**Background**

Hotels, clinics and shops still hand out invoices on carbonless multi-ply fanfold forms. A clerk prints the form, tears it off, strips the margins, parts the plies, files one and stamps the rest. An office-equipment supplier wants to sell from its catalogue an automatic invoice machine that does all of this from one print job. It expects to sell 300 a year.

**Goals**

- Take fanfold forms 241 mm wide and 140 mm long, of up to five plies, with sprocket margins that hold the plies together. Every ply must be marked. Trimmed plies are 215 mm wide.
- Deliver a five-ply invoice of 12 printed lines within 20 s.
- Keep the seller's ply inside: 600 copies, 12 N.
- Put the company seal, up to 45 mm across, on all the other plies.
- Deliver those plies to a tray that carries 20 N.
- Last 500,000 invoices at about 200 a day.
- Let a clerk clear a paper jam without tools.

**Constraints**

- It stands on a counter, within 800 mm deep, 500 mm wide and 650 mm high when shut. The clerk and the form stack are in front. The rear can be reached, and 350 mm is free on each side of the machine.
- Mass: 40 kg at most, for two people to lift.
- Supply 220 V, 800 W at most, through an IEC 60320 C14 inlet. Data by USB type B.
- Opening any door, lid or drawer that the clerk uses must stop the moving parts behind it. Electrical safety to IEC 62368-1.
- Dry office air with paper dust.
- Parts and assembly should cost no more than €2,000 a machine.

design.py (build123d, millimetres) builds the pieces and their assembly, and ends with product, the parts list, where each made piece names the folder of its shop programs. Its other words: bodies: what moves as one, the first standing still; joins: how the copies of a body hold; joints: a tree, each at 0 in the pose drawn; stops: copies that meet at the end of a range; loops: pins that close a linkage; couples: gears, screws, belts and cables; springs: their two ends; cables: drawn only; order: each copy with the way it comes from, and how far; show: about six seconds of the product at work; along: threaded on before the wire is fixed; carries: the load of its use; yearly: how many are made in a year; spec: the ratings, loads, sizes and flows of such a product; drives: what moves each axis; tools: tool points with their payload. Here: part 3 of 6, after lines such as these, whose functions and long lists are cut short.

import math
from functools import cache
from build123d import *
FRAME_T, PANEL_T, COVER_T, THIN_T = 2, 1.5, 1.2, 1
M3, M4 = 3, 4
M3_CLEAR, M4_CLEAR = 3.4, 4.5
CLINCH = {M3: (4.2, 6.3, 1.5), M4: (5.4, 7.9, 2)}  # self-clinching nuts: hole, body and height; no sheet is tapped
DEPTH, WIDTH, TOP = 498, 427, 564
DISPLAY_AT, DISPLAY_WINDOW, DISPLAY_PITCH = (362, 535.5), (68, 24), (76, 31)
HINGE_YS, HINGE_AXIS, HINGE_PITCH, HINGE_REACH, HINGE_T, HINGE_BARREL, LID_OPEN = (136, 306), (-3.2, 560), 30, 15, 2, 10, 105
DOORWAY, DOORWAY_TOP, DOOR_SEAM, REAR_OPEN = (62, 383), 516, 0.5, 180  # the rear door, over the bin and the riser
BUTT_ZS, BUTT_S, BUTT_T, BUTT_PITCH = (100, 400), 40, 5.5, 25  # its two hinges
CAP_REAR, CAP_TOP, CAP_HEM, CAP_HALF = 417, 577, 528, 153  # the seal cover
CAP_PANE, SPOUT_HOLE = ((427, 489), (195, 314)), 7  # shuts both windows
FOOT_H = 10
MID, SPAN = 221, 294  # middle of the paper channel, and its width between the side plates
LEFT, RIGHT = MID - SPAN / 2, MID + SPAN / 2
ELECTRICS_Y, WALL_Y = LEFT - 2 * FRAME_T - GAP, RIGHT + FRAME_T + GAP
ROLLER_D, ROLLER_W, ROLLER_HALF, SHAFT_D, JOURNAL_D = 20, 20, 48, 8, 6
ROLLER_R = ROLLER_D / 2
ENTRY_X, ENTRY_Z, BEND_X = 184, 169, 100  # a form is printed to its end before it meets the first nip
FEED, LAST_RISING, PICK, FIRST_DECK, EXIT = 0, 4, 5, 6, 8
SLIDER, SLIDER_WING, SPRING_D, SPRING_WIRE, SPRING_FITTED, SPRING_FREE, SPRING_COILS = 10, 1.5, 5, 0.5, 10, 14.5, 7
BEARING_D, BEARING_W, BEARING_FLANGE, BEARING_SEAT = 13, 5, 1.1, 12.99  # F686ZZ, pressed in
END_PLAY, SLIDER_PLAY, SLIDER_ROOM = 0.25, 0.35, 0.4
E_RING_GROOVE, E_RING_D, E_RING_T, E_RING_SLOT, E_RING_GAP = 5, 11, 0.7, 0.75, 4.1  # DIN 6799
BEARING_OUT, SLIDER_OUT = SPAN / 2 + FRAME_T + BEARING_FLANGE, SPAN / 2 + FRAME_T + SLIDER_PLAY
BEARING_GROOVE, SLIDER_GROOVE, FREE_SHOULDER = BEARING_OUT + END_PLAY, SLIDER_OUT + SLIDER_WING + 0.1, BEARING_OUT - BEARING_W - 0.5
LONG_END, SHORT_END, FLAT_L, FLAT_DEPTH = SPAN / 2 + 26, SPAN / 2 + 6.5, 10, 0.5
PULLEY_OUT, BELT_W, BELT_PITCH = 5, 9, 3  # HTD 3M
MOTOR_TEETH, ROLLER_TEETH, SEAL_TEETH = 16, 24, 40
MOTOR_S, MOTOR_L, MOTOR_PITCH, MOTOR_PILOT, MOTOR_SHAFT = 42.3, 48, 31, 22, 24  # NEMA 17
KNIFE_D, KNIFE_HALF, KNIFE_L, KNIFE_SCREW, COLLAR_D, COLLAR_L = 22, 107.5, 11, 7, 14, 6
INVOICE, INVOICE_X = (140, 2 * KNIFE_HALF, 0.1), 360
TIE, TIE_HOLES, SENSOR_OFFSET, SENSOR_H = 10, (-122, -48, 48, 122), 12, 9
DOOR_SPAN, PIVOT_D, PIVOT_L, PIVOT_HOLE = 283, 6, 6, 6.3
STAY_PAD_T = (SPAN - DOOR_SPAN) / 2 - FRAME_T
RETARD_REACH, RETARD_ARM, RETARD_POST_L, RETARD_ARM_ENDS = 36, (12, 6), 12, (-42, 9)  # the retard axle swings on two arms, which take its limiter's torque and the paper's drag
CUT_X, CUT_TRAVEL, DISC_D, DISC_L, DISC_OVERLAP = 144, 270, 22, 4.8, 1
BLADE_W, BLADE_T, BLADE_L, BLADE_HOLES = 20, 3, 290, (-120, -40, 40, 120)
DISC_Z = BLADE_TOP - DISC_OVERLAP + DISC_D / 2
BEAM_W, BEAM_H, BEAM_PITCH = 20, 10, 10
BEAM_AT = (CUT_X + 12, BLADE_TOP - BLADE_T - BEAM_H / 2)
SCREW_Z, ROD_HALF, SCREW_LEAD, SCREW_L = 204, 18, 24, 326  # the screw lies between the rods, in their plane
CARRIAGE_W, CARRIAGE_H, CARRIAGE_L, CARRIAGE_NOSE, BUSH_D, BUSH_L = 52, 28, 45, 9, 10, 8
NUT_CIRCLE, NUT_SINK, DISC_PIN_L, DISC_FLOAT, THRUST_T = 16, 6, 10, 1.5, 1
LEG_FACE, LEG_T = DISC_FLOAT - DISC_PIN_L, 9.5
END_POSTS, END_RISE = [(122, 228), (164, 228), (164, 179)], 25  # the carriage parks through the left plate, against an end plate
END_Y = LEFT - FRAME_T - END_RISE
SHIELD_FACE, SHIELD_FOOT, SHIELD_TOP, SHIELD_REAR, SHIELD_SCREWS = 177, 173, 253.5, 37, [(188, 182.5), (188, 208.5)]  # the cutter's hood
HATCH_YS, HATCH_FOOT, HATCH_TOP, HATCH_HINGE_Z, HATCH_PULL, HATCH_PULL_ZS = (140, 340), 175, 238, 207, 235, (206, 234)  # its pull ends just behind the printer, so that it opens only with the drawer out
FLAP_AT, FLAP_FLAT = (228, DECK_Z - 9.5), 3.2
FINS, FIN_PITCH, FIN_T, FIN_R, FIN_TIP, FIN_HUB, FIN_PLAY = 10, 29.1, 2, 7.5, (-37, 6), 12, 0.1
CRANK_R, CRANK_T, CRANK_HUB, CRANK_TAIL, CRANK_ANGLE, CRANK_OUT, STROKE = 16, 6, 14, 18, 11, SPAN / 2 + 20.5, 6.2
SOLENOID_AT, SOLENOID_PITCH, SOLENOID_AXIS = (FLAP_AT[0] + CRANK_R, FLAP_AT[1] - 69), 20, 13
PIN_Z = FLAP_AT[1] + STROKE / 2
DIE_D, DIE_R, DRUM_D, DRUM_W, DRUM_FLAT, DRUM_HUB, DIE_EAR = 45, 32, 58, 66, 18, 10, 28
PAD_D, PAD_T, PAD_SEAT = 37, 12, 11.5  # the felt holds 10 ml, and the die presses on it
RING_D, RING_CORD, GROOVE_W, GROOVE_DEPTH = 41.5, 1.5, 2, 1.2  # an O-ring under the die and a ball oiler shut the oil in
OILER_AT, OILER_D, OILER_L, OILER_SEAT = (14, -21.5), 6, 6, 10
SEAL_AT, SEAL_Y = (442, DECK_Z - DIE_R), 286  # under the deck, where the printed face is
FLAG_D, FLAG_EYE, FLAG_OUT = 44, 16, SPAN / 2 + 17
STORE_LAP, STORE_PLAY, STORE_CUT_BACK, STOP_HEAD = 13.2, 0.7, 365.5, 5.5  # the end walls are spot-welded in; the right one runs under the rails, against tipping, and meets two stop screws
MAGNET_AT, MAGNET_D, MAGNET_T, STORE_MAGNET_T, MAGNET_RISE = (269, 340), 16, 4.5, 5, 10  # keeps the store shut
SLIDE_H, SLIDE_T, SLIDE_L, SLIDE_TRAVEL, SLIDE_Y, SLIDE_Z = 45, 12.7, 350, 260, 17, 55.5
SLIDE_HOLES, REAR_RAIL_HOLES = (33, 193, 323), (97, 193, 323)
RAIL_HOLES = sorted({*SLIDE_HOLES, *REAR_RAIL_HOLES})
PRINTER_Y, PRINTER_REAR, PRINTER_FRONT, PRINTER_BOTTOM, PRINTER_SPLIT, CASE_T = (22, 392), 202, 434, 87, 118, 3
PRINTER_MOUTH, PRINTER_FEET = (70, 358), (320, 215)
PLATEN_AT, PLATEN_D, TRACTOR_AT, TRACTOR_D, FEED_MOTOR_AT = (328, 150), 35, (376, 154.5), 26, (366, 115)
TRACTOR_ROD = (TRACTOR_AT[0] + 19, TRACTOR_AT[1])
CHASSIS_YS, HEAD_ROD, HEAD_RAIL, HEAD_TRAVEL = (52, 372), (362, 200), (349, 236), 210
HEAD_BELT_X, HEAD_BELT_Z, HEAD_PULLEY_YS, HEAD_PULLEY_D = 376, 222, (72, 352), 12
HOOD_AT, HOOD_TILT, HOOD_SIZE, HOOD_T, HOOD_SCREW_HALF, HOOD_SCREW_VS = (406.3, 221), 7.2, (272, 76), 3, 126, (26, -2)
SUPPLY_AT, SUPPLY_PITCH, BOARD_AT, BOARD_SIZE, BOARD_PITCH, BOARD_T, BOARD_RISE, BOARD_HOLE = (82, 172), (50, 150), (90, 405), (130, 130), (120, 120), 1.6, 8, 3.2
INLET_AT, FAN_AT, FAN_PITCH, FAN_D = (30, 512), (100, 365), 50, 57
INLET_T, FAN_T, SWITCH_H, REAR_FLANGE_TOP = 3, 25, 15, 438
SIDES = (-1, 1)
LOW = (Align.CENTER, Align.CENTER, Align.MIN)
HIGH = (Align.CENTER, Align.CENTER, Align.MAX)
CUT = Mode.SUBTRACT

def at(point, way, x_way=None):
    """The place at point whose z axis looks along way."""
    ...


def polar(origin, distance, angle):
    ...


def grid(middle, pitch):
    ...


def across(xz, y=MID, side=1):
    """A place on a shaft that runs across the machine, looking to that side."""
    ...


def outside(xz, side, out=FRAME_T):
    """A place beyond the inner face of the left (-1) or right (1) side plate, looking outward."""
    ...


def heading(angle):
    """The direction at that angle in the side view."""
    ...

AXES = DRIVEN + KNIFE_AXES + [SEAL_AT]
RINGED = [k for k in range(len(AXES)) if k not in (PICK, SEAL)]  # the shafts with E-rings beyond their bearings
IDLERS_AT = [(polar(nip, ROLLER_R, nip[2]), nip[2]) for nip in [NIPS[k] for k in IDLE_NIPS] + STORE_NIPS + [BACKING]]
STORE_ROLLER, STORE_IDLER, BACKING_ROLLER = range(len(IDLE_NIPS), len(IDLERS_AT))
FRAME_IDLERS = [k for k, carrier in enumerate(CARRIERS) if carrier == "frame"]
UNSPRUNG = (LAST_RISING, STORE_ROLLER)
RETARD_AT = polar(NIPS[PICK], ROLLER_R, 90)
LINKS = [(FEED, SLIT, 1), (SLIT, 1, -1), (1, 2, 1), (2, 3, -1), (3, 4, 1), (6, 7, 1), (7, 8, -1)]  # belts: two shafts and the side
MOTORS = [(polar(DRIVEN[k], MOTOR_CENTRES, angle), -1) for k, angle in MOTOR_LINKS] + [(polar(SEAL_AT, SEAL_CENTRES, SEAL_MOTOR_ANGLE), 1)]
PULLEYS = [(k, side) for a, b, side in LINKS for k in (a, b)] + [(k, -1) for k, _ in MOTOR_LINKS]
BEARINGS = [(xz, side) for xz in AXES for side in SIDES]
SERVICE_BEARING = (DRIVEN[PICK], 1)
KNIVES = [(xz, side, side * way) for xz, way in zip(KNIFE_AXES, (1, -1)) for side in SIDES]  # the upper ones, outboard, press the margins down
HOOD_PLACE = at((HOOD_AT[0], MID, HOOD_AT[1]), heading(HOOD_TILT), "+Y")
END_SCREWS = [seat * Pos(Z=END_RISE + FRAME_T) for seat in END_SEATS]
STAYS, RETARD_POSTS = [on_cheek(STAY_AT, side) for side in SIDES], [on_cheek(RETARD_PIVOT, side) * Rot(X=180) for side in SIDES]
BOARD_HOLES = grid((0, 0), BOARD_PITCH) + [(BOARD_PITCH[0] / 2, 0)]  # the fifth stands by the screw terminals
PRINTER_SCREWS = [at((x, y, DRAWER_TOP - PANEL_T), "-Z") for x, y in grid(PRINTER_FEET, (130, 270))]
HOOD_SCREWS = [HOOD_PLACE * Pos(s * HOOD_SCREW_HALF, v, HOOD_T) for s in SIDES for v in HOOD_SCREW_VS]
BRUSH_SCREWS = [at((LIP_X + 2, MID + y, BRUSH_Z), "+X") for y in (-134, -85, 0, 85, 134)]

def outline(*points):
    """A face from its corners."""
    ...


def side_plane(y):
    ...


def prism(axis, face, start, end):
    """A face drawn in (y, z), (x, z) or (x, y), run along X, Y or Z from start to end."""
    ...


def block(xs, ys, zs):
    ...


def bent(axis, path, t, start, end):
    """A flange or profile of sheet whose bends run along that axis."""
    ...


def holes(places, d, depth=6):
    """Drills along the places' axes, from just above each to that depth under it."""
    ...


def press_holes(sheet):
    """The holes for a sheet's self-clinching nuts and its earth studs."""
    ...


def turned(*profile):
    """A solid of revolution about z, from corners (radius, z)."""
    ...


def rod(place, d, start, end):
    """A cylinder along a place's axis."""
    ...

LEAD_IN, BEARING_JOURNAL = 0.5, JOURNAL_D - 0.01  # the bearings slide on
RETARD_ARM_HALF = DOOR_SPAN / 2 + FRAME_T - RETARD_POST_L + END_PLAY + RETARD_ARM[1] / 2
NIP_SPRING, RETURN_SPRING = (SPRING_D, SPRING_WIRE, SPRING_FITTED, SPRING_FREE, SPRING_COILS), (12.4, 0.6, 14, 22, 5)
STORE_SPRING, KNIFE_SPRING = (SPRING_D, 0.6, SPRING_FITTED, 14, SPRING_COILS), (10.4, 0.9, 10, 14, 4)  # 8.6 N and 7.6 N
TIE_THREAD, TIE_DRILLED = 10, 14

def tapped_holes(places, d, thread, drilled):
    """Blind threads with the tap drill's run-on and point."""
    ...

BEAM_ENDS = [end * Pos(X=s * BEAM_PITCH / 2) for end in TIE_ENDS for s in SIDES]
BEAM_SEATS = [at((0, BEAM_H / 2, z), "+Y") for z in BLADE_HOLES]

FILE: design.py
BLADE_SEATS = [Pos(BEAM_AT[0] - CUT_X, y, 0) for y in BLADE_HOLES]
BLADE_BEVEL, BLADE_SINK = 60, 6.9


def make_blade_beam():
    with BuildPart() as beam:
        Box(BEAM_W, BEAM_H, SPAN)
        add(tapped_holes(BEAM_ENDS, M4, TIE_THREAD, TIE_DRILLED) + holes(BEAM_SEATS, M3, BEAM_H + 1), mode=CUT)
    return beam.part


def make_fixed_blade():
    """The edge runs along y at x = 0, in the top face z = 0, and is relieved below."""
    with BuildPart() as blade:
        add(prism("Y", outline((0, 0), (BLADE_T / math.tan(math.radians(BLADE_BEVEL)), -BLADE_T), (BLADE_W, -BLADE_T), (BLADE_W, 0)), -BLADE_L / 2, BLADE_L / 2))
        with Locations(*BLADE_SEATS):
            CounterSinkHole(M3_CLEAR / 2, BLADE_SINK / 2, counter_sink_angle=90)
    return blade.part


DISC_BORE, DISC_HUB = 7, 11
DISC_PIN_D, DISC_BUSH_L = 5, 4  # the disc runs dry on its pin, in a wrapped bush 5 x 7 that is pressed in flush with its flat face
DISC_RIM = [(DISC_D / 2, 0), (DISC_D / 2, 0.2), (DISC_HUB / 2, 2.2)]


def make_cutter_disc():
    """Its flat face, z = 0, runs along the fixed blade."""
    with BuildPart() as disc:
        add(turned((DISC_BORE / 2, 0), *DISC_RIM, (DISC_HUB / 2, DISC_L), (DISC_BORE / 2 + 0.3, DISC_L), (DISC_BORE / 2, DISC_L - 0.3)))
    return disc.part


NUT_D, NUT_BARREL, NUT_THREAD, NUT_DRILLED = 22.5, 10.4, 8, 11
CARRIAGE_TAIL = CARRIAGE_L - CARRIAGE_NOSE
CARRIAGE_RODS = [(s * ROD_HALF, 0) for s in SIDES]
NUT_HOLES = [(0, s * NUT_CIRCLE / 2) for s in SIDES]
DISC_SEAT = at((LEG_FACE, DISC_Z - SCREW_Z, 0), "+X")
LEG_END = DISC_Z - SCREW_Z - 5.5


def make_cutter_carriage():
    """About the lead screw's axis; the disc's leg hangs at z = 0, and the bushes stand in both ends of two long bores."""
    with BuildPart() as carriage:
        with BuildSketch(Plane.XY.offset(-CARRIAGE_NOSE)):
            Rectangle(CARRIAGE_W, CARRIAGE_H)
        extrude(amount=CARRIAGE_L)
        add(block((LEG_FACE - LEG_T, LEG_FACE), (LEG_END, 0), (-CARRIAGE_NOSE, CARRIAGE_NOSE)))
        with Locations((0, 0, CARRIAGE_TAIL)):
            CounterBoreHole(NUT_BARREL / 2, NUT_D / 2, NUT_SINK)
            with Locations(*CARRIAGE_RODS):
                Hole(BUSH_D / 2)
        add(tapped_holes([Pos(x, y, CARRIAGE_TAIL - NUT_SINK) for x, y in NUT_HOLES], M3, NUT_THREAD, NUT_DRILLED) + holes([DISC_SEAT], M4, LEG_T + 1), mode=CUT)
    return carriage.part


def make_end_plate():
    """Carries the left ends of the rods and the lead screw."""
    (left, top), (right, _), (_, low) = END_POSTS
    with BuildPart() as plate:
        with BuildSketch(side_plane(END_Y)):
            add(outline((left - 7, top + 7, 5), (left - 7, SCREW_Z - 8, 5), (right - 10, low - 7, 5), (right + 7, low - 7, 5), (right + 7, top + 7, 5)))
            with Locations((CUT_X, SCREW_Z)):
                Circle(BUSH_D / 2, mode=CUT)
                with Locations(*CARRIAGE_RODS):
                    Circle(JOURNAL_D / 2, mode=CUT)
        extrude(amount=FRAME_T)
        add(holes(END_SCREWS, M4_CLEAR), mode=CUT)
    return plate.part


def make_cutter_hood():
    """Shuts the cutter and the upper slitter knives off from the printer's bay and the store's."""
    t, x, half = PANEL_T, SHIELD_FACE, SPAN / 2 - 2 * PANEL_T
    (screw_x, low), (_, high) = SHIELD_SCREWS
    with BuildPart() as hood:
        add(bent("Y", [(x, SHIELD_FOOT), (x, SHIELD_TOP), (SHIELD_REAR, SHIELD_TOP)], t, MID - half, MID + half))
        for s in SIDES:
            add(bent("Z", [(x - t, MID + s * (half - 2)), (x - t, MID + s * SPAN / 2), (screw_x + 8, MID + s * SPAN / 2)], -s * t, low - 7, high + 7))
        add(block((x - t, x), (HATCH_YS[0] - 1, HATCH_YS[1] + DOOR_SEAM), (SHIELD_FOOT, HATCH_TOP + 2)), mode=CUT)
        add(press_holes("Cutter hood"), mode=CUT)
    return hood.part


def make_cutter_hatch():
    """Opens the blade and the feed nip to the hand, and the disc's pin to its key; its top flange shuts on the cutter's tie bar."""
    t, x, (left, right) = PANEL_T, SHIELD_FACE, HATCH_YS
    with BuildPart() as hatch:
        add(bent("Y", [(x, HATCH_FOOT), (x, HATCH_TOP), (CUT_X + TIE / 2, HATCH_TOP)], t, left + 2 * t, right - DOOR_SEAM))
        add(bent("Z", [(x - t, left + 10), (x - t, left), (HATCH_PULL, left)], t, *HATCH_PULL_ZS))
        add(press_holes("Cutter hatch"), mode=CUT)
    return hatch.part


# ---------------------------------------------------------------- diverter and seal


def make_diverter_fin():
    """A wedge on a hub with a D bore; the hubs butt against each other from bush to bush."""
    reach, aim = math.hypot(*FIN_TIP), math.degrees(math.atan2(FIN_TIP[1], FIN_TIP[0]))
    flank = math.degrees(math.acos(FIN_R / reach))
    with BuildPart() as fin:
        with BuildSketch():
            Circle(FIN_R)
            add(outline(polar((0, 0), FIN_R, aim - flank), (*FIN_TIP, 0.4), polar((0, 0), FIN_R, aim + flank)))
        extrude(amount=FIN_T / 2, both=True)
        hub, end = FIN_HUB / 2, FIN_PITCH / 2
        add(turned((0, -end), (hub - 0.25, -end), (hub, 0), (hub - 0.25, end), (0, end)))
        with BuildSketch():
            Circle(SHAFT_D / 2 + FIN_PLAY)
            with Locations((0, FLAP_FLAT + FIN_PLAY)):
                Rectangle(SHAFT_D, SHAFT_D, align=(Align.CENTER, Align.MIN), mode=CUT)
        extrude(amount=end, both=True, taper=-0.6, mode=CUT)
    return fin.part


CRANK_SLOT, CRANK_SLOT_L = 3.1, 2
CRANK_PIN = polar((0, 0), CRANK_R, CRANK_ANGLE)
CRANK_SCREW = at((0, CRANK_HUB / 2, CRANK_T / 2), "+Y")
CRANK_OUTLINE = [(-CRANK_TAIL, -CRANK_HUB / 2, 2), (5, -CRANK_HUB / 2, 4), (CRANK_R + 6, -1, 3), (CRANK_R + 6, 8, 3), (5, CRANK_HUB / 2), (-CRANK_TAIL, CRANK_HUB / 2, 6)]


def make_diverter_crank():
    with BuildPart() as crank:
        with BuildSketch():
            add(outline(*CRANK_OUTLINE))
            Circle(JOURNAL_D / 2, mode=CUT)
            with Locations(CRANK_PIN):
                SlotCenterToCenter(CRANK_SLOT_L, CRANK_SLOT, rotation=CRANK_ANGLE, mode=CUT)
        extrude(amount=CRANK_T)
        add(holes([CRANK_SCREW], M3, CRANK_HUB / 2), mode=CUT)
    return crank.part


DRUM_HUB_D, DRUM_BORE = 18, SHAFT_D + 0.02
DRUM_SET_SCREW = at((DRUM_HUB_D / 2, 0, (DRUM_W + DRUM_HUB) / 2), "+X")
DIE_SEATS = [at((0, DRUM_FLAT, s * DIE_EAR), "+Y") for s in SIDES]
DIE_THREAD, DIE_DRILLED = 6, 9
OILER_PLACE = at((*OILER_AT, 0), "-Y")


def make_seal_drum():
    """The die sits on the flat at +y, over a felt that is oiled from the back, through a ball oiler."""
    r, w, hub, bore = DRUM_D / 2, DRUM_W / 2, DRUM_HUB_D / 2, DRUM_BORE / 2
    with BuildPart() as drum:
        add(turned((bore, -w), (r - LEAD_IN, -w), (r, LEAD_IN - w), (r, w - LEAD_IN), (r - LEAD_IN, w), (hub, w), (hub, w + DRUM_HUB - LEAD_IN), (hub - LEAD_IN, w + DRUM_HUB),
                   (bore + LEAD_IN, w + DRUM_HUB), (bore, w + DRUM_HUB - LEAD_IN)))
        add(block((-r, r), (DRUM_FLAT, r), (-w, w)), mode=CUT)
        with BuildSketch(side_plane(DRUM_FLAT)):
            Circle(PAD_D / 2)
        extrude(amount=PAD_SEAT, mode=CUT)
        with BuildSketch(side_plane(DRUM_FLAT)):
            Circle((RING_D + GROOVE_W) / 2)
            Circle((RING_D - GROOVE_W) / 2, mode=CUT)
        extrude(amount=GROOVE_DEPTH, mode=CUT)
        add([rod(OILER_PLACE, OILER_SEAT, 0, r), rod(OILER_PLACE, OILER_D, OILER_AT[1] - DRUM_FLAT, 0)], mode=CUT)
        add(tapped_holes(DIE_SEATS, M3, DIE_THREAD, DIE_DRILLED) + holes([DRUM_SET_SCREW], M4, hub), mode=CUT)
    return drum.part


def make_oil_felt():
    with BuildPart() as felt:
        Cylinder(PAD_D / 2, PAD_T, align=LOW)
    return felt.part


FLAG_T, FLAG_HUB, FLAG_L, FLAG_HOLE, FLAG_BORE = 2, 14, 11, 8, JOURNAL_D + 0.02
FLAG_SCREW = at((FLAG_HUB / 2, 0, 7), "+X")


def make_home_flag():
    """A disc whose hole passes the sensor when the die is parked."""
    bore, hub = FLAG_BORE / 2, FLAG_HUB / 2
    with BuildPart() as flag:
        add(turned((bore, 0), (FLAG_D / 2, 0), (FLAG_D / 2, FLAG_T), (hub, FLAG_T), (hub, FLAG_L - LEAD_IN), (hub - LEAD_IN, FLAG_L), (bore + LEAD_IN, FLAG_L), (bore, FLAG_L - LEAD_IN)))
        add(holes([Pos(FLAG_EYE, 0, FLAG_T)], FLAG_HOLE) + holes([FLAG_SCREW], M3, hub), mode=CUT)
    return flag.part


# ---------------------------------------------------------------- hood and board


HOOD_WALL, HOOD_SLIT = 2.5, ((-88, 88), (0, 20), (31, 34))
HOOD_SIDE_HOLES = [at((s * 112, 0, 19), (s, 0, 0)) for s in SIDES]

def hood_bulge(wall):
    """The nose of the hood: a rounded wedge that narrows toward its tip; with a wall, the room inside."""
    low = -1 if wall else 1
    side = outline((35 - 0.6 * wall, low), (17 - 1.4 * wall, 15, 12 + wall), (8 - wall, 44 - wall, 15 - wall), (-20 + wall / 2, 42 - wall, 22 - wall), (-35.5 + wall * 1.1, 8), (-36 + wall * 1.1, low))
    plan = outline((-122.5 + wall * 0.7, low), (122.5 - wall * 0.7, low), (87 - wall * 1.3, 46), (-87 + wall * 1.3, 46))
    return prism("X", side, -HOOD_SIZE[0] / 2, HOOD_SIZE[0] / 2) & prism("Y", plan, -HOOD_SIZE[1], HOOD_SIZE[1])


def hood_moulding():
    nose, room = hood_bulge(0), hood_bulge(HOOD_WALL)
    with BuildPart() as hood:
        with BuildSketch():
            RectangleRounded(*HOOD_SIZE, 3)
            with Locations(*[(s * HOOD_SCREW_HALF, v) for s in SIDES for v in HOOD_SCREW_VS]):
                Circle(M3_CLEAR / 2, mode=CUT)
        extrude(amount=HOOD_T)
        add(nose)
        add([room, block(*HOOD_SLIT)], mode=CUT)
    return hood.part


def make_printer_hood():
    moulding = hood_moulding()
    with BuildPart() as hood:
        add(moulding)
        add(holes(HOOD_SIDE_HOLES, 4, 14), mode=CUT)
    return hood.part


def make_controller_board():
    with BuildPart() as board:
        with BuildSketch():
            Rectangle(*BOARD_SIZE)
            with Locations(*BOARD_HOLES):
                Circle(BOARD_HOLE / 2, mode=CUT)
        extrude(amount=BOARD_T)
    return board.part


# ---------------------------------------------------------------- the printer: one bought unit


PRINTER_SOCKETS, PRINTER_SOCKETS_Z = (225, 180), 125  # mains and USB, in its rear wall
PRINTER_PLUGS = [(20, 10, 22, 8), (15, 6, 15, 6)]  # angled: how far each stands out, half its nose, its tail, and half its height
CHASSIS_T, PAPER_TABLE, MOTOR_SHELF = 1.5, (165.5, 167), (230, 231.5)


def case_body(wall):
    """The printer's outer body, or with a wall the room inside it."""
    w, (left, right) = wall, PRINTER_Y
    with BuildPart() as tower:
        add(prism("Y", outline((254 + w, PRINTER_BOTTOM + w), (PRINTER_FRONT - w, PRINTER_BOTTOM + w), (PRINTER_FRONT - w, 154 - w, 12 - w), (414 - w, 160 - w, 8 + w), (398 - w, 287 - w, 19 - w),
                               (291 + w, 277 - w, 16 - w), (263 + w, 190, 260 - w)), left + w, right - w))
        if not wall:
            fillet([e for e in tower.edges() if e.bounding_box().size.Y < 0.01 and e.bounding_box().max.Z > PRINTER_BOTTOM + 0.1], 5)
    with BuildPart() as nose:
        add(prism("Y", outline((PRINTER_REAR + w, PRINTER_BOTTOM + w, 20 - w), (275, PRINTER_BOTTOM + w), (275, 162 - w), (PRINTER_REAR + w, 162 - w, 14 - w)), left + 9 + w, right - 9 - w))
    return tower.part + nose.part


@cache
def case_shell():
    outer, room = case_body(0), case_body(CASE_T)
    with BuildPart() as shell:
        add(outer)
        add(room, mode=CUT)
        add(block((385, 440), PRINTER_MOUTH, (116, 182)), mode=CUT)  # the forms go in here
        add(block((240, 300), (48, 366), (163, 258)), mode=CUT)  # under the smoked cover
        add(prism("X", outline((32, 96, 3), (50, 96, 3), (50, 124, 3), (32, 124, 3)), PRINTER_FRONT - 5, PRINTER_FRONT + 1), mode=CUT)
        add(holes([across(PLATEN_AT, PRINTER_Y[0], -1)], 12), mode=CUT)
        add([bent("Y", [(262, PRINTER_BOTTOM - 1), (271, 190, 250), (297, 270)], 1, y - 0.8, y + 0.8) for y in PRINTER_Y], mode=CUT)  # seam down each side
        add([block((PRINTER_REAR - 2, PRINTER_REAR + 2), (y - w, y + w), (PRINTER_SOCKETS_Z - 5, PRINTER_SOCKETS_Z + 5)) for y, (_, w, *_) in zip(PRINTER_SOCKETS, PRINTER_PLUGS)], mode=CUT)
    return shell.part


def make_printer_upper_case():
    shell = case_shell()
    with BuildPart() as case:
        add(shell)
        split(bisect_by=Plane.XY.offset(PRINTER_SPLIT))
        add([rod(screw, 8, -HOOD_T - 8.5, -HOOD_T - 1) for screw in HOOD_SCREWS])
        add(holes(HOOD_SCREWS, M3, HOOD_T + 7.7), mode=CUT)
    return case.part


def make_printer_lower_case():
    shell = case_shell()
    with BuildPart() as case:
        add(shell)
        split(bisect_by=Plane.XY.offset(PRINTER_SPLIT), keep=Keep.BOTTOM)
        add([rod(screw, 20, -PANEL_T - 13.5, -PANEL_T) for screw in PRINTER_SCREWS])
        add(holes(PRINTER_SCREWS, M4, PANEL_T + 9.5), mode=CUT)
        add(block((271, 289), (PRINTER_Y[0], PRINTER_Y[0] + 2), (105, PRINTER_SPLIT)), mode=CUT)  # catch pocket
    return case.part


def printer_plug(k):
    """It passes the side plates with 8 to spare as the drawer comes out."""
    x, y, z, (out, w, tail, h) = PRINTER_REAR, PRINTER_SOCKETS[k], PRINTER_SOCKETS_Z, PRINTER_PLUGS[k]
    with BuildPart() as body:
        add(prism("Z", outline((x, y - w - 2), (x, y + tail), (x - out, y + tail, 3), (x - out, y - w - 2, 6)), z - h, z + h))
        add(block((x, x + 2), (y - w - 0.02, y + w + 0.02), (z - 5.02, z + 5.02)))
    return body.part


def make_printer_front_cover():
    body = case_body(0)
    path = [(290, 270), (266, 265, 10), (240, 244, 10), (239, 202, 10), (219, 174)]
    with BuildPart() as cover:
        add(bent("Y", path, 2, 45, 369))
        for y in (45, 367):
            add(prism("Y", outline(*[(x + 1, z - 0.5) for x, z, *_ in path], (222, 162), (275, 162)), y, y + 2))
        add(body, mode=CUT)
    return cover.part


def make_printer_paper_ramp():
    with BuildPart() as ramp:
        add(bent("Y", [(388, 141), (422, 129, 30), (PRINTER_FRONT + 2, 120, 2), (PRINTER_FRONT + 2, 113)], -2, *PRINTER_MOUTH))
    return ramp.part


def make_printer_mouth_liner():
    """The pocket round the tractors, with a slit to the platen."""
    left, right = PRINTER_MOUTH
    body = case_body(CASE_T)
    with BuildPart() as liner:
        add(prism("Y", outline((358, 136), (388, 136), (PRINTER_FRONT, 114), (PRINTER_FRONT, 184), (358, 184)), left - 2, right + 2))
        add(prism("Y", outline((360, 138), (388, 138), (PRINTER_FRONT + 1, 116), (PRINTER_FRONT + 1, 182), (360, 182)), left, right), mode=CUT)
        add(block((357, 361), PRINTER_MOUTH, (PAPER_TABLE[0], 172)), mode=CUT)
        add([rod(across(TRACTOR_AT, 0), 9, 0, WIDTH), rod(across(TRACTOR_ROD, 0), 6, 0, WIDTH)], mode=CUT)
        add(body, mode=Mode.INTERSECT)
    return liner.part


def make_printer_controls():
    """Five keys on the top, the gap lever beside the hood, and the mains rocker."""
    body = case_body(0)
    with BuildPart() as controls:
        for k in range(5):
            add(prism("Z", outline(*[(x, y, 4) for x, y in ((369, 220 + 19 * k), (381, 220 + 19 * k), (381, 234 + 19 * k), (369, 234 + 19 * k))]), 280, 287))
        add(block((140, 151), (-8, 46), (-1, 1.5)).moved(HOOD_PLACE))
        add(body, mode=CUT)
        add(prism("X", outline((32, 96, 3), (50, 96, 3), (50, 124, 3), (32, 124, 3)), PRINTER_FRONT - 8, PRINTER_FRONT - 2))
        add(prism("Y", outline((PRINTER_FRONT - 2, 100), (PRINTER_FRONT + 0.5, 100), (PRINTER_FRONT - 2, 120)), 36, 46))
    return controls.part


def make_printer_chassis():
    """Stamped side frames, floor, paper tables and motor shelf, with the carriage's rod and rail."""
    left, right, floor = CHASSIS_YS[0], CHASSIS_YS[1] + CHASSIS_T, PRINTER_BOTTOM + 6
    with BuildPart() as chassis:
        for y in CHASSIS_YS:
            add(prism("Y", outline((272, floor), (400, floor), (400, 200), (395, 244, 5), (300, 244, 10), (272, 180)), y, y + CHASSIS_T))
        add(block((272, 400), (left, right), (floor, floor + CHASSIS_T)))
        add(block((206, 316), (left, 364), PAPER_TABLE))
        add(block((341, 358), (left, right), PAPER_TABLE))
        add(block((356, 395), (left, right), MOTOR_SHELF))
        add([rod(across(HEAD_ROD, 0), 12, left, right), rod(across(HEAD_RAIL, 0), 6, left, right), rod(across(TRACTOR_ROD, 0), 6, left, right)])
        add(rod(Pos(HEAD_BELT_X, HEAD_PULLEY_YS[0]), 4, HEAD_BELT_Z - 2, 231))
        add(holes([across(xz, y, -1) for xz in (PLATEN_AT, TRACTOR_AT) for y in CHASSIS_YS], 8.06), mode=CUT)
        add(holes([across(FEED_MOTOR_AT, left, -1), Pos(HEAD_BELT_X, HEAD_PULLEY_YS[1], 232)], 7), mode=CUT)
    return chassis.part


FEED_WHEELS = {"motor": 9, "platen": 36, "take-off": 24, "tractor": 24 * TRACTOR_D / PLATEN_D}
FEED_BELT_YS, SPROCKET_YS = (34, 43), (MID - 114.3, MID + 114.3)


def make_printer_platen():
    place = across(PLATEN_AT, 0)
    with BuildPart() as platen:
        add([rod(place, 8, PRINTER_Y[0] - 0.5, 380), rod(place, PLATEN_D, 90, 352)])
        add([rod(place, FEED_WHEELS[name], y, y + 6) for name, y in zip(("platen", "take-off"), FEED_BELT_YS)])
        add([rod(place, 12, CHASSIS_YS[0] + 1.6, CHASSIS_YS[0] + 5), rod(place, 12, CHASSIS_YS[1] - 3.5, CHASSIS_YS[1] - 0.1)])
    return platen.part


def make_printer_knob():
    with BuildPart() as knob:
        add(turned((0, 0), (26, 0), (24.5, 12, 3), (17, 12), (16, 11.2), (0, 11.2)))
    return knob.part


def make_printer_tractor_shaft():
    place = across(TRACTOR_AT, 0)
    with BuildPart() as tractor:
        add([rod(place, 8, FEED_BELT_YS[1], 378), rod(place, FEED_WHEELS["tractor"], FEED_BELT_YS[1], FEED_BELT_YS[1] + 6)])
        add([rod(place, 12, CHASSIS_YS[0] + 1.6, CHASSIS_YS[0] + 5), rod(place, 12, CHASSIS_YS[1] - 3.5, CHASSIS_YS[1] - 0.1)])
        for y in SPROCKET_YS:  # pin wheels for the forms' sprocket holes
            add(rod(place, TRACTOR_D, y - 4, y + 4))
            add([rod(at((TRACTOR_AT[0], y, TRACTOR_AT[1]), heading(60 * k), "+Y"), 3, 10, TRACTOR_D / 2 + 2.5) for k in range(6)])
    return tractor.part


def make_printer_tractor():
    """Frame and lid of one tractor, about its pin wheel."""
    with BuildPart() as frame:
        add(prism("Y", outline((-14, -10, 4), (26, -10, 6), (26, 20, 3), (-14, 20, 3)), -9, 9))
        add(rod(at((0, 0, 0), "+Y"), TRACTOR_D + 7, -4.5, 4.5), mode=CUT)
        add([rod(at((0, 0, 0), "+Y"), 8.4, -10, 10), rod(at((TRACTOR_ROD[0] - TRACTOR_AT[0], 0, 0), "+Y"), 6, -10, 10)], mode=CUT)
    return frame.part


def make_printer_carriage():
    x, z = HEAD_ROD
    with BuildPart() as carriage:
        add(prism("Y", outline((343, 188), (x + 11, 188, 6), (x + 11, 212, 6), (354, 212), (354, 243, 2), (343, 243, 2)), MID - 25, MID + 25))
        add(block((354, HEAD_BELT_X - HEAD_PULLEY_D / 2 - 1.2), (MID - 8, MID + 8), (HEAD_BELT_Z - 1, HEAD_BELT_Z + 7)))  # belt clamp
        add([rod(across(HEAD_ROD, 0), 12.06, 0, WIDTH), rod(across(HEAD_RAIL, 0), 6.1, 0, WIDTH)], mode=CUT)
    return carriage.part


def make_printer_head():
    """24 pins in a nose, under a finned heat sink."""
    x = PLATEN_AT[0]
    with BuildPart() as head:
        add(prism("Y", outline((x - 4, ENTRY_Z + 0.5), (x + 4, ENTRY_Z + 0.5), (x + 9, 190), (x - 9, 190)), MID - 5, MID + 5))
        add(block((x - 15, x + 15), (MID - 17, MID + 17), (190, 196)))
        add(rod(Pos(x, MID), 24, 196, 222))
        for k in range(5):
            add(block((x - 15, x + 15), (MID - 17, MID + 17), (199 + 5 * k, 201.5 + 5 * k)))
    return head.part


def make_printer_ribbon():
    with BuildPart() as cassette:
        add(prism("Y", outline((285, 180, 2), (308, 180, 2), (308, 212, 2), (291, 212, 2)), CHASSIS_YS[0] + CHASSIS_T, CHASSIS_YS[1]))
        add(rod(Pos(299, 85), 10, 212, 219))
    return cassette.part


def make_printer_motor():
    with BuildPart() as motor:
        Box(35, 35, 26, align=HIGH)
        chamfer(motor.edges().filter_by(Axis.Z), 4)
        Hole(2.53, 15)
    return motor.part


def printer_rotor(wheel, start):
    with BuildPart() as rotor:
        add([rod(Pos(), 5, -14.9, start), rod(Pos(), wheel, start, start + 6)])
    return rotor.part


def make_printer_feed_rotor():
    return printer_rotor(FEED_WHEELS["motor"], CHASSIS_YS[0] + CHASSIS_T - FEED_BELT_YS[0] - 6)


def make_printer_carriage_rotor():
    return printer_rotor(HEAD_PULLEY_D, MOTOR_SHELF[1] - HEAD_BELT_Z - 6)


def make_printer_idler_pulley():
    with BuildPart() as pulley:
        Cylinder(HEAD_PULLEY_D / 2, 6, align=LOW)
        Hole(2.03)
    return pulley.part


def belt(d1, d2, centres, width, t=1.2):
    lean = math.degrees(math.asin((d1 - d2) / 2 / centres))

    def loop(more):
        a, b = [[polar(middle, d / 2 + more, angle) for angle in angles] for middle, d, angles in (((0, 0), d1, (90 - lean, 180, lean - 90)), ((centres, 0), d2, (lean - 90, 0, 90 - lean)))]
        return Wire([Edge.make_three_point_arc(*a), Edge.make_line(a[2], b[0]), Edge.make_three_point_arc(*b), Edge.make_line(b[2], a[0])])

    with BuildPart() as band:
        extrude(Face(loop(t), [loop(0)]), amount=width, dir=(0, 0, 1))
    return band.part


def belt_place(a, b, y, side):
    return at((a[0], y, a[1]), (0, side, 0), (b[0] - a[0], 0, b[1] - a[1]))


def make_printer_board():
    with BuildPart() as board:
        add(block((218, 268), (85, 335), (PRINTER_BOTTOM + 6, PRINTER_BOTTOM + 7.6)))
        add([block((228, 256), (y, y + 28), (PRINTER_BOTTOM + 7.6, PRINTER_BOTTOM + h)) for y, h in ((100, 11), (150, 10), (200, 28), (290, 20))])
    return board.part


def make_printer_supply():
    with BuildPart() as supply:
        add(block((280, 345), (190, 350), (PRINTER_BOTTOM + 7.5, 126)))
        with Locations(at((280, 270, 110), "-X")), GridLocations(14, 10, 10, 2):
            Hole(3, 2)
    return supply.part


# ---------------------------------------------------------------- other bought units


def stepper_body(bore):
    with BuildPart() as motor:
        Box(MOTOR_S, MOTOR_S, MOTOR_L, align=HIGH)
        chamfer(motor.edges().filter_by(Axis.Z), 4.5)
        for z in (-8, 9 - MOTOR_L):  # seams of the end caps
            with Locations((0, 0, z)):
                Box(MOTOR_S + 1, MOTOR_S + 1, 0.6, mode=CUT)
                Cylinder(MOTOR_S / 2 - 1, 0.6)
        Cylinder(MOTOR_PILOT / 2, 2, align=LOW)
        add(block((-8, 8), (-MOTOR_S / 2 - 5, 1 - MOTOR_S / 2), (-MOTOR_L + 1, -MOTOR_L + 8)))  # keyed socket
        add(holes([Pos(Z=2)], bore + 0.1, 30) + holes([Pos(*xy) for xy in grid((0, 0), (MOTOR_PITCH, MOTOR_PITCH))], M3, 4.5), mode=CUT)
    return motor.part


def make_stepper_shaft():
    with BuildPart() as bar:
        add(rod(Pos(), 5, -27.9, MOTOR_SHAFT))
        add(block((2, 3), (-3, 3), (MOTOR_SHAFT - 15, MOTOR_SHAFT)), mode=CUT)
    return bar.part


def make_lead_screw():
    with BuildPart() as screw:
        add(turned((0, -27.9), (4, -27.9), (4, SCREW_L - 0.8), (3.2, SCREW_L), (0, SCREW_L)))
    return screw.part


def make_lead_nut():
    with BuildPart() as nut:
        add(turned((4.05, -11), (5.1, -11), (5.1, 0), (11, 0), (11, 3.5), (4.05, 3.5)))
        add(holes([Pos(x, y, 3.5) for x, y in NUT_HOLES], 3.5, 3.5), mode=CUT)
    return nut.part


PULLEY_FLANGE, PULLEY_FACE, PULLEY_L = 1.2, 10.3, 20.2
PULLEY_SIZES = {MOTOR_TEETH: (5, 12, M3), ROLLER_TEETH: (JOURNAL_D, 16, M4), SEAL_TEETH: (JOURNAL_D, 16, M4)}  # bore, hub, set screw
PULLEY_SCREW_Z = 16.5


def pulley_d(teeth):
    return teeth * BELT_PITCH / math.pi - 0.76


def pulley(teeth):
    bore, hub, screw = PULLEY_SIZES[teeth]
    r = pulley_d(teeth) / 2
    with BuildPart() as wheel:
        with BuildSketch(Plane.XY.offset(PULLEY_FLANGE)):
            Circle(r)
            with PolarLocations(r - 0.3, teeth):
                Circle(0.95, mode=CUT)
        extrude(amount=PULLEY_FACE)
        add([rod(Pos(Z=z), 2 * r + 3.8, 0, PULLEY_FLANGE) for z in (0, PULLEY_FLANGE + PULLEY_FACE)] + [rod(Pos(), hub, 2 * PULLEY_FLANGE + PULLEY_FACE, PULLEY_L)])
        add(holes([Pos(Z=PULLEY_L)], bore, PULLEY_L + 1) + holes([at((hub / 2, 0, PULLEY_SCREW_Z), "+X")], screw, hub / 2), mode=CUT)
    return wheel.part


def pulley_screw(teeth):
    """The place of the top of a pulley's set screw."""
    bore, _, screw = PULLEY_SIZES[teeth]
    return at((bore / 2 - FLAT_DEPTH + screw, 0, PULLEY_SCREW_Z), "+X")


def bearing_ring(outer):
    """F686ZZ; z = 0 is the face at the flange."""
    with BuildPart() as ring:
        if outer:
            add(turned((4.05, 0.3), (5.7, 0.3), (5.7, 0), (7.5, 0), (7.5, BEARING_FLANGE), (BEARING_D / 2, BEARING_FLANGE), (BEARING_D / 2, BEARING_W - 0.3), (BEARING_D / 2 - 0.3, BEARING_W), (4.05, BEARING_W)))
        else:
            add(turned((JOURNAL_D / 2, 0), (4, 0), (4, BEARING_W), (JOURNAL_D / 2, BEARING_W)))
    return ring.part


def sleeve(*profile):
    with BuildPart() as part:
        add(turned(*profile))
    return part.part


def flanged_bush(bore, length, flange):
    r = bore / 2
    return sleeve((r + 0.02, -1), (flange / 2, -1), (flange / 2, 0), (r + 1.015, 0), (r + 1.015, length - 1.5), (r + 0.7, length - 1), (r + 0.02, length - 1))


def plain_bush(shaft_d, seat_d, length):
    """Its outer end lies on z = 0."""
    bore, r = shaft_d / 2 + 0.02, seat_d / 2 + 0.015
    return sleeve((bore, -length), (r - 0.3, -length), (r, 0.6 - length), (r, 0), (bore, 0))


def grommet(d):
    r, lip = d / 2, min(3, d / 8)
    return sleeve((0.78 * r, -FRAME_T - 2), (r + lip, -FRAME_T - 2, 1), (r + lip, -FRAME_T), (r, -FRAME_T), (r, 0), (r + lip, 0), (r + lip, 2, 1), (0.78 * r, 2))


RETARD_SCREW = at((0, -7, 23.6), "-Y")


def make_retard_hub():
    bore = SHAFT_D / 2 + 0.01
    with BuildPart() as hub:
        add(turned((bore, -23), (7, -23), (7, -20.1), (6, -20.1), (6, 20.1), (7, 20.1), (7, 27), (bore, 27)))
        add(holes([RETARD_SCREW], M3, 7), mode=CUT)
    return hub.part


def make_retard_tyre():
    return sleeve((6.03, -ROLLER_W), (ROLLER_R, -ROLLER_W), (ROLLER_R, ROLLER_W), (6.03, ROLLER_W))


def make_seal_die():
    """A curved, porous die on its mount; z = 0 sits on the drum's flat."""
    with BuildPart() as die:
        Cylinder(DIE_D / 2, DIE_R - DRUM_FLAT, align=LOW)
        add(rod(at((0, 0, -DRUM_FLAT), "+Y"), 2 * DIE_R, -DIE_D, DIE_D), mode=Mode.INTERSECT)
        with BuildSketch():
            SlotCenterToCenter(2 * DIE_EAR, 9, rotation=90)
        extrude(amount=2)
        add(holes([Pos(0, s * DIE_EAR, 2) for s in SIDES], M3_CLEAR), mode=CUT)
    return die.part


SOLENOID_L = 39


def make_solenoid_frame():
    """Seats on z = 0; the plunger runs along y."""
    half, axis = SOLENOID_L / 2, at((0, 0, SOLENOID_AXIS), "+Y")
    with BuildPart() as frame:
        add(bent("X", [(-half, 24), (-half, 0), (half, 0), (half, 24)], 1.6, -14, 14))
        add(block((-5, 5), (-half + 3, half - 3), (1, 5)))
        add(rod(axis, 20, 1 - half, half - 1))
        add(rod(axis, 10.2, -3, half + 1), mode=CUT)
        add(holes([at((0, s * SOLENOID_PITCH / 2, 0), "-Z") for s in SIDES], M3, 4.5), mode=CUT)
    return frame.part


def make_solenoid_plunger():
    axis, eye, clip = at((0, 0, SOLENOID_AXIS), "+Y"), PIN_Z - SOLENOID_AT[1], SOLENOID_L / 2 + RETURN_SPRING[2]
    with BuildPart() as plunger:
        add([rod(axis, 10, STROKE - 3, eye + 4), rod(axis, 14, clip, clip + 1)])
        add(holes([Pos(0, eye, SOLENOID_AXIS + 5)], 3, 11), mode=CUT)
    return plunger.part


def eared(height, more):
    """A small unit with one screw ear at the origin."""
    with BuildPart() as unit:
        add([block((SENSOR_OFFSET - 8, SENSOR_OFFSET + 8), (-5, 5), (0, height)), block((-4, 5), (-4, 4), (0, 2)), *more])
        add(holes([Pos(Z=2)], M3_CLEAR), mode=CUT)
    return unit.part


def make_sensor():
    return eared(SENSOR_H - 1, [rod(Pos(SENSOR_OFFSET + 3 * s), 4, 0, SENSOR_H) for s in SIDES])


def make_switch():
    return eared(SWITCH_H - 4, [rod(Pos(SENSOR_OFFSET), 5, 0, SWITCH_H)])


def make_slide_rail():
    """Lies along -x from its open end, with its back on z = 0."""
    h = SLIDE_H / 2
    with BuildPart() as rail:
        add(bent("X", [(3 - h, 11), (-h, 11), (-h, 0), (h, 0), (h, 11), (h - 3, 11)], 1.2, -SLIDE_L, 0))
        add([block((-SLIDE_L, 2 - SLIDE_L), (-8, 8), (1, 9)), block((-3, 0), (7, 13), (1, 5))])  # end stops
        add([rod(Pos(-x), 7, 1, 3) for x in RAIL_HOLES])
        add(holes([Pos(-x, 0, 3) for x in RAIL_HOLES], M4), mode=CUT)
    return rail.part


def make_slide_runner():
    h = SLIDE_H / 2 - 4.7
    with BuildPart() as runner:
        add(bent("X", [(-h, 2.5), (-h, SLIDE_T), (h, SLIDE_T), (h, 2.5)], -1.2, 2 - SLIDE_L, 0))
        add([rod(at((0, s * (h + 1.35), 5.5), "+X"), 4.2, 2 - SLIDE_L, -20) for s in SIDES])  # the rows of balls
        add([block((-SLIDE_TRAVEL - 6, -SLIDE_TRAVEL - 3), (7, 13), (2.5, SLIDE_T - 1)), block((2 - SLIDE_L, 4 - SLIDE_L), (-8, 8), (5, SLIDE_T - 1))])
        add([rod(Pos(-x), 7, SLIDE_T - 3, SLIDE_T - 1) for x in SLIDE_HOLES])
        add(holes([Pos(-x, 0, SLIDE_T) for x in SLIDE_HOLES], M4, 4), mode=CUT)
    return runner.part


def hinge_leaf(moving):
    """A cranked torque hinge about y, drawn shut: the fixed leaf hangs down, the moving one lies along +x."""
    axis, r, t, reach = at((0, 0, 0), "+Y"), HINGE_BARREL / 2, HINGE_T, HINGE_REACH + 7
    with BuildPart() as leaf:
        if moving:
            add([rod(axis, 2 * r, -9.9, 9.9), block((0, r), (-9.9, 9.9), (r - t, r)), block((r - 0.5, reach), (-22, 22), (r - t, r))])
            add(prism("Y", outline((0, 0), polar((0, 0), r + 2.5, 270 - LID_OPEN), polar((0, 0), r + 2.5, 245 - LID_OPEN)), -9.9, 9.9))
            add(holes([Pos(HINGE_REACH, s * HINGE_PITCH / 2, r) for s in SIDES], M3_CLEAR) + [rod(axis, r + 0.06, -11, 11)], mode=CUT)
        else:
            add([rod(axis, r, -22, 22), block((0, t), (-22, 22), (-reach, -r - 0.3))])
            for a, b in ((-22, -10), (10, 22)):
                add([rod(axis, 2 * r, a, b), block((0, t), (a, b), (-r - 1, 0))])
            add(holes([at((0, s * HINGE_PITCH / 2, -HINGE_REACH), "-X") for s in SIDES], M3_CLEAR), mode=CUT)
    return leaf.part


def butt_leaf(moving):
    """A torque hinge about y, drawn flat, with its backs on z = 0; the moving leaf lies along +x."""
    axis, s, h = at((0, 0, BUTT_T), "+Y"), 1 if moving else -1, BUTT_S / 2
    with BuildPart() as leaf:
        add(block((s * (BUTT_T + 0.2), s * h), (-h, h), (0, BUTT_T)))
        for a, b in [(-9.9, 9.9)] if moving else [(-h, -10), (10, h)]:
            add([rod(axis, 2 * BUTT_T - 0.1, a, b), block((s, s * (BUTT_T + 1)), (a, b), (0, BUTT_T))])
        add(rod(axis, 5 + 0.06 * moving, -h, h), mode=CUT if moving else Mode.ADD)
        with Locations(*[(s * BUTT_PITCH / 2, j * BUTT_PITCH / 2, BUTT_T) for j in SIDES]):
            CounterSinkHole(2.15, 4.5, BUTT_T, 90)
    return leaf.part


def make_supply():
    """Seats on z = 0, with its terminals at -y."""
    with BuildPart() as supply:
        add([block((-57.5, 57.5), (-90.5, 107.5), (0, 30)), block((-57.5, 57.5), (-107.5, -90.5), (0, 1.5)), block((-45, 45), (-105.5, -90.5), (0, 17))])
        add([block((9.5 * k - 43.5, 9.5 * k - 42), (-105.5, -90.5), (0, 25)) for k in range(10)])
        with Locations((0, 8, 30)), GridLocations(14, 14, 7, 12):
            Hole(3.5, 2)
        add(holes([at((x, y, 0), "-Z") for x, y in grid((0, 0), SUPPLY_PITCH)], M4, 4), mode=CUT)
    return supply.part


def make_usb_hub():
    """Seats on z = 0; its type B socket looks along +z."""
    with BuildPart() as hub:
        add([block((-20, 8), (-22, 22), (0, 28)), block((-5.5, 5.5), (-6, 6), (28, ELECTRICS_Y - COVER_T - 0.3))])
        add(block((-4, 4), (-4.2, 4.2), (30, ELECTRICS_Y)), mode=CUT)
        add(block((-1.6, 1.6), (-2.8, 2.8), (29, 37)))
        add(holes([at((-6, s * 14, 0), "-Z") for s in SIDES], M3, 9), mode=CUT)
    return hub.part


DISPLAY_RISE = 8


def make_display():
    """Six digits behind a dark filter; z = 0 is the cover's outer face, +z inward."""
    with BuildPart() as display:
        add([block((-42, 42), (-19.5, 19.5), (DISPLAY_RISE, DISPLAY_RISE + 1.6)), block((-32, 32), (-11.5, 11.5), (0.6, DISPLAY_RISE)), block((-6, 6), (-4, 4), (DISPLAY_RISE + 1.6, 15))])
        add(holes([Pos(x, y, DISPLAY_RISE + 1.6) for x, y in grid((0, 0), DISPLAY_PITCH)], 3.2), mode=CUT)
    return display.part


def make_lamp():
    return sleeve((0, -36), (8, -36), (8, 0), (10, 0), (10, 2.3), (9, 2.3), (9, 9, 2.7), (0, 9))


def make_inlet():
    with BuildPart() as inlet:
        with BuildSketch():
            RectangleRounded(31, 51.5, 2)
            SlotOverall(50, 10)
        extrude(amount=INLET_T)
        Box(27, 47, 24, align=HIGH)
        add([block((x - 0.4, x + 0.4), (-12, -7), (-32, -24)) for x in (-7, 0, 7)] + [block((-9, 9), (8, 20), (INLET_T, INLET_T + 2))])
        add(prism("Z", outline((-12, -21.5), (12, -21.5), (12, -10), (8, -5.5), (-8, -5.5), (-12, -10)), -14, INLET_T), mode=CUT)
        add([block((x - 1, x + 1), (-16, -12), (-14, -2)) for x in (-7, 0, 7)])
        with Locations(*[(s * 20, 0, INLET_T) for s in SIDES]):
            CounterSinkHole(M3_CLEAR / 2, 3.45, INLET_T, 90)
    return inlet.part


def make_inlet_boot():
    """Stretched 5% over the inlet's body; the leads leave it downward."""
    with BuildPart() as boot:
        add(block((-15, 15), (-25, 25), (-42, -3)))
        add([block((-12.6, 12.6), (-22.6, 22.6), (-39.6, -3)), block((-10, 10), (-26, -22), (-33, -25))], mode=CUT)
    return boot.part


def make_fan():
    with BuildPart() as fan:
        with BuildSketch():
            RectangleRounded(60, 60, 4)
            Circle(28.5, mode=CUT)
        extrude(amount=FAN_T)
        add([rod(Pos(), 31, 1, FAN_T), block((-29, 29), (-2, 2), (FAN_T - 3, FAN_T))])
        with Locations((0, 0, 11)), PolarLocations(21, 7):
            Box(13, 20, 1, rotation=(50, 0, 0))
        add(holes([at((x, y, 0), "-Z") for x, y in grid((0, 0), (FAN_PITCH, FAN_PITCH))], 4.3, FAN_T + 1), mode=CUT)
    return fan.part


def make_brush():
    with BuildPart() as brush:
        add([block((-140, 140), (-4, 4), (0, 2)), block((-125, 125), (-10, -4), (0.6, 1))])
        add(holes([Pos(screw.position.Y - MID, 0, 2) for screw in BRUSH_SCREWS], M3_CLEAR), mode=CUT)
    return brush.part


def make_seal_pane():
    """Lies under the seal cover's windows; its hole stands over the parked drum's oiler."""
    top = CAP_TOP - COVER_T
    with BuildPart() as pane:
        add(block(*CAP_PANE, (top - THIN_T, top)))
        add(holes([Pos(SEAL_AT[0] + OILER_AT[0], SEAL_Y, top)], SPOUT_HOLE), mode=CUT)
    return pane.part


def standoff(d, length, flats):
    with BuildPart() as post:
        with BuildSketch():
            RegularPolygon(flats / 2, 6, major_radius=False)
        extrude(amount=length)
        add(rod(Pos(), d, -2 * d, 0))
        add(holes([Pos(Z=length)], d, 2 * d), mode=CUT)
    return post.part


def hex_socket(flats, top, depth):
    return prism("Z", outline(*[polar((0, 0), flats / math.sqrt(3), 60 * k) for k in range(6)]), top - depth, top + 1)


def button_screw(d, length):
    """ISO 7380."""
    r, head, high = d / 2, 0.95 * d, 0.55 * d
    with BuildPart() as screw:
        add(turned((0, -length), (r - 0.12 * d, -length), (r, 0.12 * d - length), (r, 0), (head, 0), (head, 0.15 * high), (0.75 * head, 0.72 * high), (0.41 * head, high), (0, high)))
        add(hex_socket(0.5 + d / 2, high, 0.33 * d), mode=CUT)
    return screw.part


def countersunk_screw(length, d=M3):
    """ISO 10642."""
    with BuildPart() as screw:
        add(turned((0, -length), (0.4 * d, -length), (d / 2, 0.1 * d - length), (d / 2, -0.62 * d), (1.12 * d, 0), (0, 0)))
        add(hex_socket(0.5 + d / 2, 0, 0.43 * d), mode=CUT)
    return screw.part


def make_stop_screw():
    """ISO 4762, M3 x 6."""
    with BuildPart() as screw:
        add(turned((0, -6), (1.15, -6), (1.5, -5.65), (1.5, 0), (STOP_HEAD / 2, 0), (STOP_HEAD / 2, 2.7), (2.5, 3), (0, 3)))
        add(hex_socket(2.5, 3, 1.6), mode=CUT)
    return screw.part


def set_screw(d, length):
    """ISO 4026."""
    with BuildPart() as screw:
        add(turned((0, -length), (0.38 * d, -length), (d / 2, 0.12 * d - length), (d / 2, 0), (0, 0)))
        add(hex_socket(d / 2, 0, 0.39 * length), mode=CUT)
    return screw.part


def shoulder_screw(d, thread, shoulder, length, head, high):
    """Its shoulder's end lies on z = 0."""
    with BuildPart() as screw:
        add(turned((0, -thread), (d / 2, -thread), (d / 2, 0), (shoulder / 2 - 0.01, 0), (shoulder / 2 - 0.01, length), (head / 2, length), (head / 2, length + high), (0, length + high)))
        add(hex_socket(0.5 + d / 2, length + high, 0.6 * high), mode=CUT)
    return screw.part


COLLAR_SCREW = at((0, -COLLAR_D / 2, COLLAR_L / 2), "-Y")


def make_set_collar():
    with BuildPart() as collar:
        Cylinder(COLLAR_D / 2, COLLAR_L, align=LOW)
        Hole(SHAFT_D / 2 + 0.01)
        add(holes([COLLAR_SCREW], M3, COLLAR_D / 2), mode=CUT)
    return collar.part


def make_oiler():
    return sleeve((0, -OILER_L), (OILER_D / 2 - 0.3, -OILER_L), (OILER_D / 2 + 0.015, 1 - OILER_L), (OILER_D / 2 + 0.015, 0), (3.5, 0), (3.5, 1), (1.5, 1), (0, 0.4))


def hex_nut(d, flats, height):
    with BuildPart() as nut:
        with BuildSketch():
            RegularPolygon(flats / 2, 6, major_radius=False)
            Circle(d / 2, mode=CUT)
        extrude(amount=height)
    return nut.part


def make_e_ring():
    """It opens toward +x."""
    with BuildPart() as ring:
        with BuildSketch():
            Circle(E_RING_D / 2)
            Circle(E_RING_GROOVE / 2, mode=CUT)
            Rectangle(E_RING_D, E_RING_GAP, align=(Align.MIN, Align.CENTER), mode=CUT)
        extrude(amount=E_RING_T)
    return ring.part


def o_ring(d, cord):
    with BuildPart() as ring:
        Torus(d / 2, cord / 2)
    return ring.part


LUG_T, LUG_L, CLIP_T, CLIP_D = 0.8, 16, 1.2, 10
CLIP_LOOP = (-12, 0, CLIP_D / 2 + CLIP_T)


def make_cord_clip():
    with BuildPart() as clip:
        add([rod(at(CLIP_LOOP, "+Y"), CLIP_D + 2 * CLIP_T, -5, 5), block((CLIP_LOOP[0], 5), (-5, 5), (0, 2 * CLIP_T))])
        add([rod(at(CLIP_LOOP, "+Y"), CLIP_D, -6, 6), *holes([Pos(Z=2 * CLIP_T)], M4_CLEAR)], mode=CUT)
    return clip.part


def make_invoice():
    with BuildPart() as ply:
        Box(*INVOICE, align=LOW)
    return ply.part


def make_earth_lug():
    with BuildPart() as lug:
        add([rod(Pos(), 8.6, 0, LUG_T), block((-LUG_L, 0), (-2, 2), (0, LUG_T)), rod(at((-LUG_L, 0, 2), "+X"), 4, 0, 8)])
        Hole(2.15)
    return lug.part


def make_flange_nut():
    with BuildPart() as nut:
        with BuildSketch():
            RegularPolygon(3.5, 6, major_radius=False)
        extrude(amount=4.6)
        add(turned((0, 0), (5, 0), (5, 0.8), (3.5, 1.4), (0, 1.4)))
        Hole(M4 / 2)
    return nut.part


MAGNET_SINK = 0.3


def sunk_disc(t):
    """A pot magnet or its keeper, with a seat for a countersunk M3."""
    seat = t - MAGNET_SINK
    return sleeve((M3_CLEAR / 2, 0), (MAGNET_D / 2, 0), (MAGNET_D / 2, t), (3.36, t), (3.36, seat), (M3_CLEAR / 2, seat - 1.66))


def washer(bore, d, t):
    return sleeve((bore / 2, 0), (d / 2, 0), (d / 2, t), (bore / 2, t))


FOOT_SEAT = 2.8


def make_foot():
    return sleeve((2.15, 0), (10, 0), (8.5, FOOT_H), (4.5, FOOT_H), (4.5, FOOT_SEAT), (2.15, FOOT_SEAT))


def clinch_nut(d):
    hole, body, height = CLINCH[d]
    return sleeve((d / 2, -0.9), (hole / 2, -0.9), (hole / 2, 0), (body / 2, 0), (body / 2, height), (d / 2, height))


def pin(d, length):
    return sleeve((0, 0), (d / 2, 0), (d / 2, length), (0, length))


# ---------------------------------------------------------------- places

BELT_OUT = SPAN / 2 + PULLEY_OUT + PULLEY_FLANGE + (PULLEY_FACE - BELT_W) / 2
LINK_CENTRES = [math.dist(AXES[a], AXES[b]) for a, b, _ in LINKS]
LINK_LENGTHS = [BELT_PITCH * round(2 * centres / BELT_PITCH + ROLLER_TEETH) for centres in LINK_CENTRES]
LINK_PLACES = [belt_place(AXES[a], AXES[b], MID + side * BELT_OUT, side) for a, b, side in LINKS]
MOTOR_PLACES = [outside(xz, side, 0) for xz, side in MOTORS]
MOTOR_BODIES = [place * Rot(Z=-45 - 45 * side) for place, (_, side) in zip(MOTOR_PLACES, MOTORS)]  # sockets downward; the seal motor's looks to the rear
ROLLER_PULLEYS = [outside(AXES[k], side, PULLEY_OUT) for k, side in PULLEYS]
# While the web is still on the tractors the feed roller is driven a tenth faster than the printer feeds, and its pulley slips.
# The separator's pulley lets the next nip draw a ply away faster, so that a gap opens over the sensor between them
PULLEY_NAMES = [{FEED: "Slip pulley", PICK: "One-way pulley"}.get(k, "Roller pulley") for k, _ in PULLEYS]
MOTOR_PULLEYS = [outside(xz, side, PULLEY_OUT) for xz, side in MOTORS]
SEAL_PULLEY = outside(SEAL_AT, 1, PULLEY_OUT)
BEARING_PLACES = [across(xz, MID + side * BEARING_OUT, -side) if k // 2 in RINGED else outside(xz, side, FRAME_T * ((xz, side) == SERVICE_BEARING) - BEARING_FLANGE)
                  for k, (xz, side) in enumerate(BEARINGS)]

SLIDER_PLACES = [at((x, MID + side * half, z), (0, side * way, 0), heading(angle)) for k, ((x, z), angle) in enumerate(IDLERS_AT) for side in SIDES
                 for half, way in [(SLIDER_OUT, -1) if k in FRAME_IDLERS else (DOOR_SPAN / 2 - SLIDER_PLAY, 1)]]
E_RINGS = [(AXES[k], BEARING_GROOVE) for k in RINGED] + [(IDLERS_AT[k][0], SLIDER_GROOVE) for k in FRAME_IDLERS]
# Each spring's lift and seat. The top idler has only its weight, 1.3 N, so that one ply slips out from under the others; the store idler's springs press both store nips
SPRING_SEATS = [(k // 2, slider * at((SLIDER / 2, 0, SLIDER_PLAY + FRAME_T / 2), "+X")) for k, slider in enumerate(SLIDER_PLACES) if k // 2 not in UNSPRUNG]
SPRING_SEATS += [(len(IDLERS_AT), Pos(RETARD_AT[0], MID + side * (DOOR_SPAN + FRAME_T) / 2, RETARD_AT[1] + SHAFT_D / 2)) for side in SIDES]
SPRING_NAMES = ["Store spring" if lift == STORE_IDLER else "Nip spring" for lift, _ in SPRING_SEATS]
KNIFE_PLACES = [across(xz, MID + side * KNIFE_HALF, way) for xz, side, way in KNIVES]
KNIFE_SEATS = [knife * Pos(Z=KNIFE_L) for knife in KNIFE_PLACES[2:]]
COLLARS = [seat * Pos(Z=KNIFE_SPRING[2]) * Rot(Z=90 - 90 * side) for seat, side in zip(KNIFE_SEATS, SIDES)]  # screws downward
RETARD_ARMS = [across(RETARD_AT, MID + side * RETARD_ARM_HALF) for side in SIDES]
RETARD_ARM_SCREWS = [post * Pos(Z=RETARD_POST_L) for post in RETARD_POSTS]
STAY_WASHERS = [stay * Pos(Z=STAY_PAD_T + FRAME_T) for stay in STAYS]
CUTTER_MOTOR = across((CUT_X, SCREW_Z), RIGHT + FRAME_T, -1)
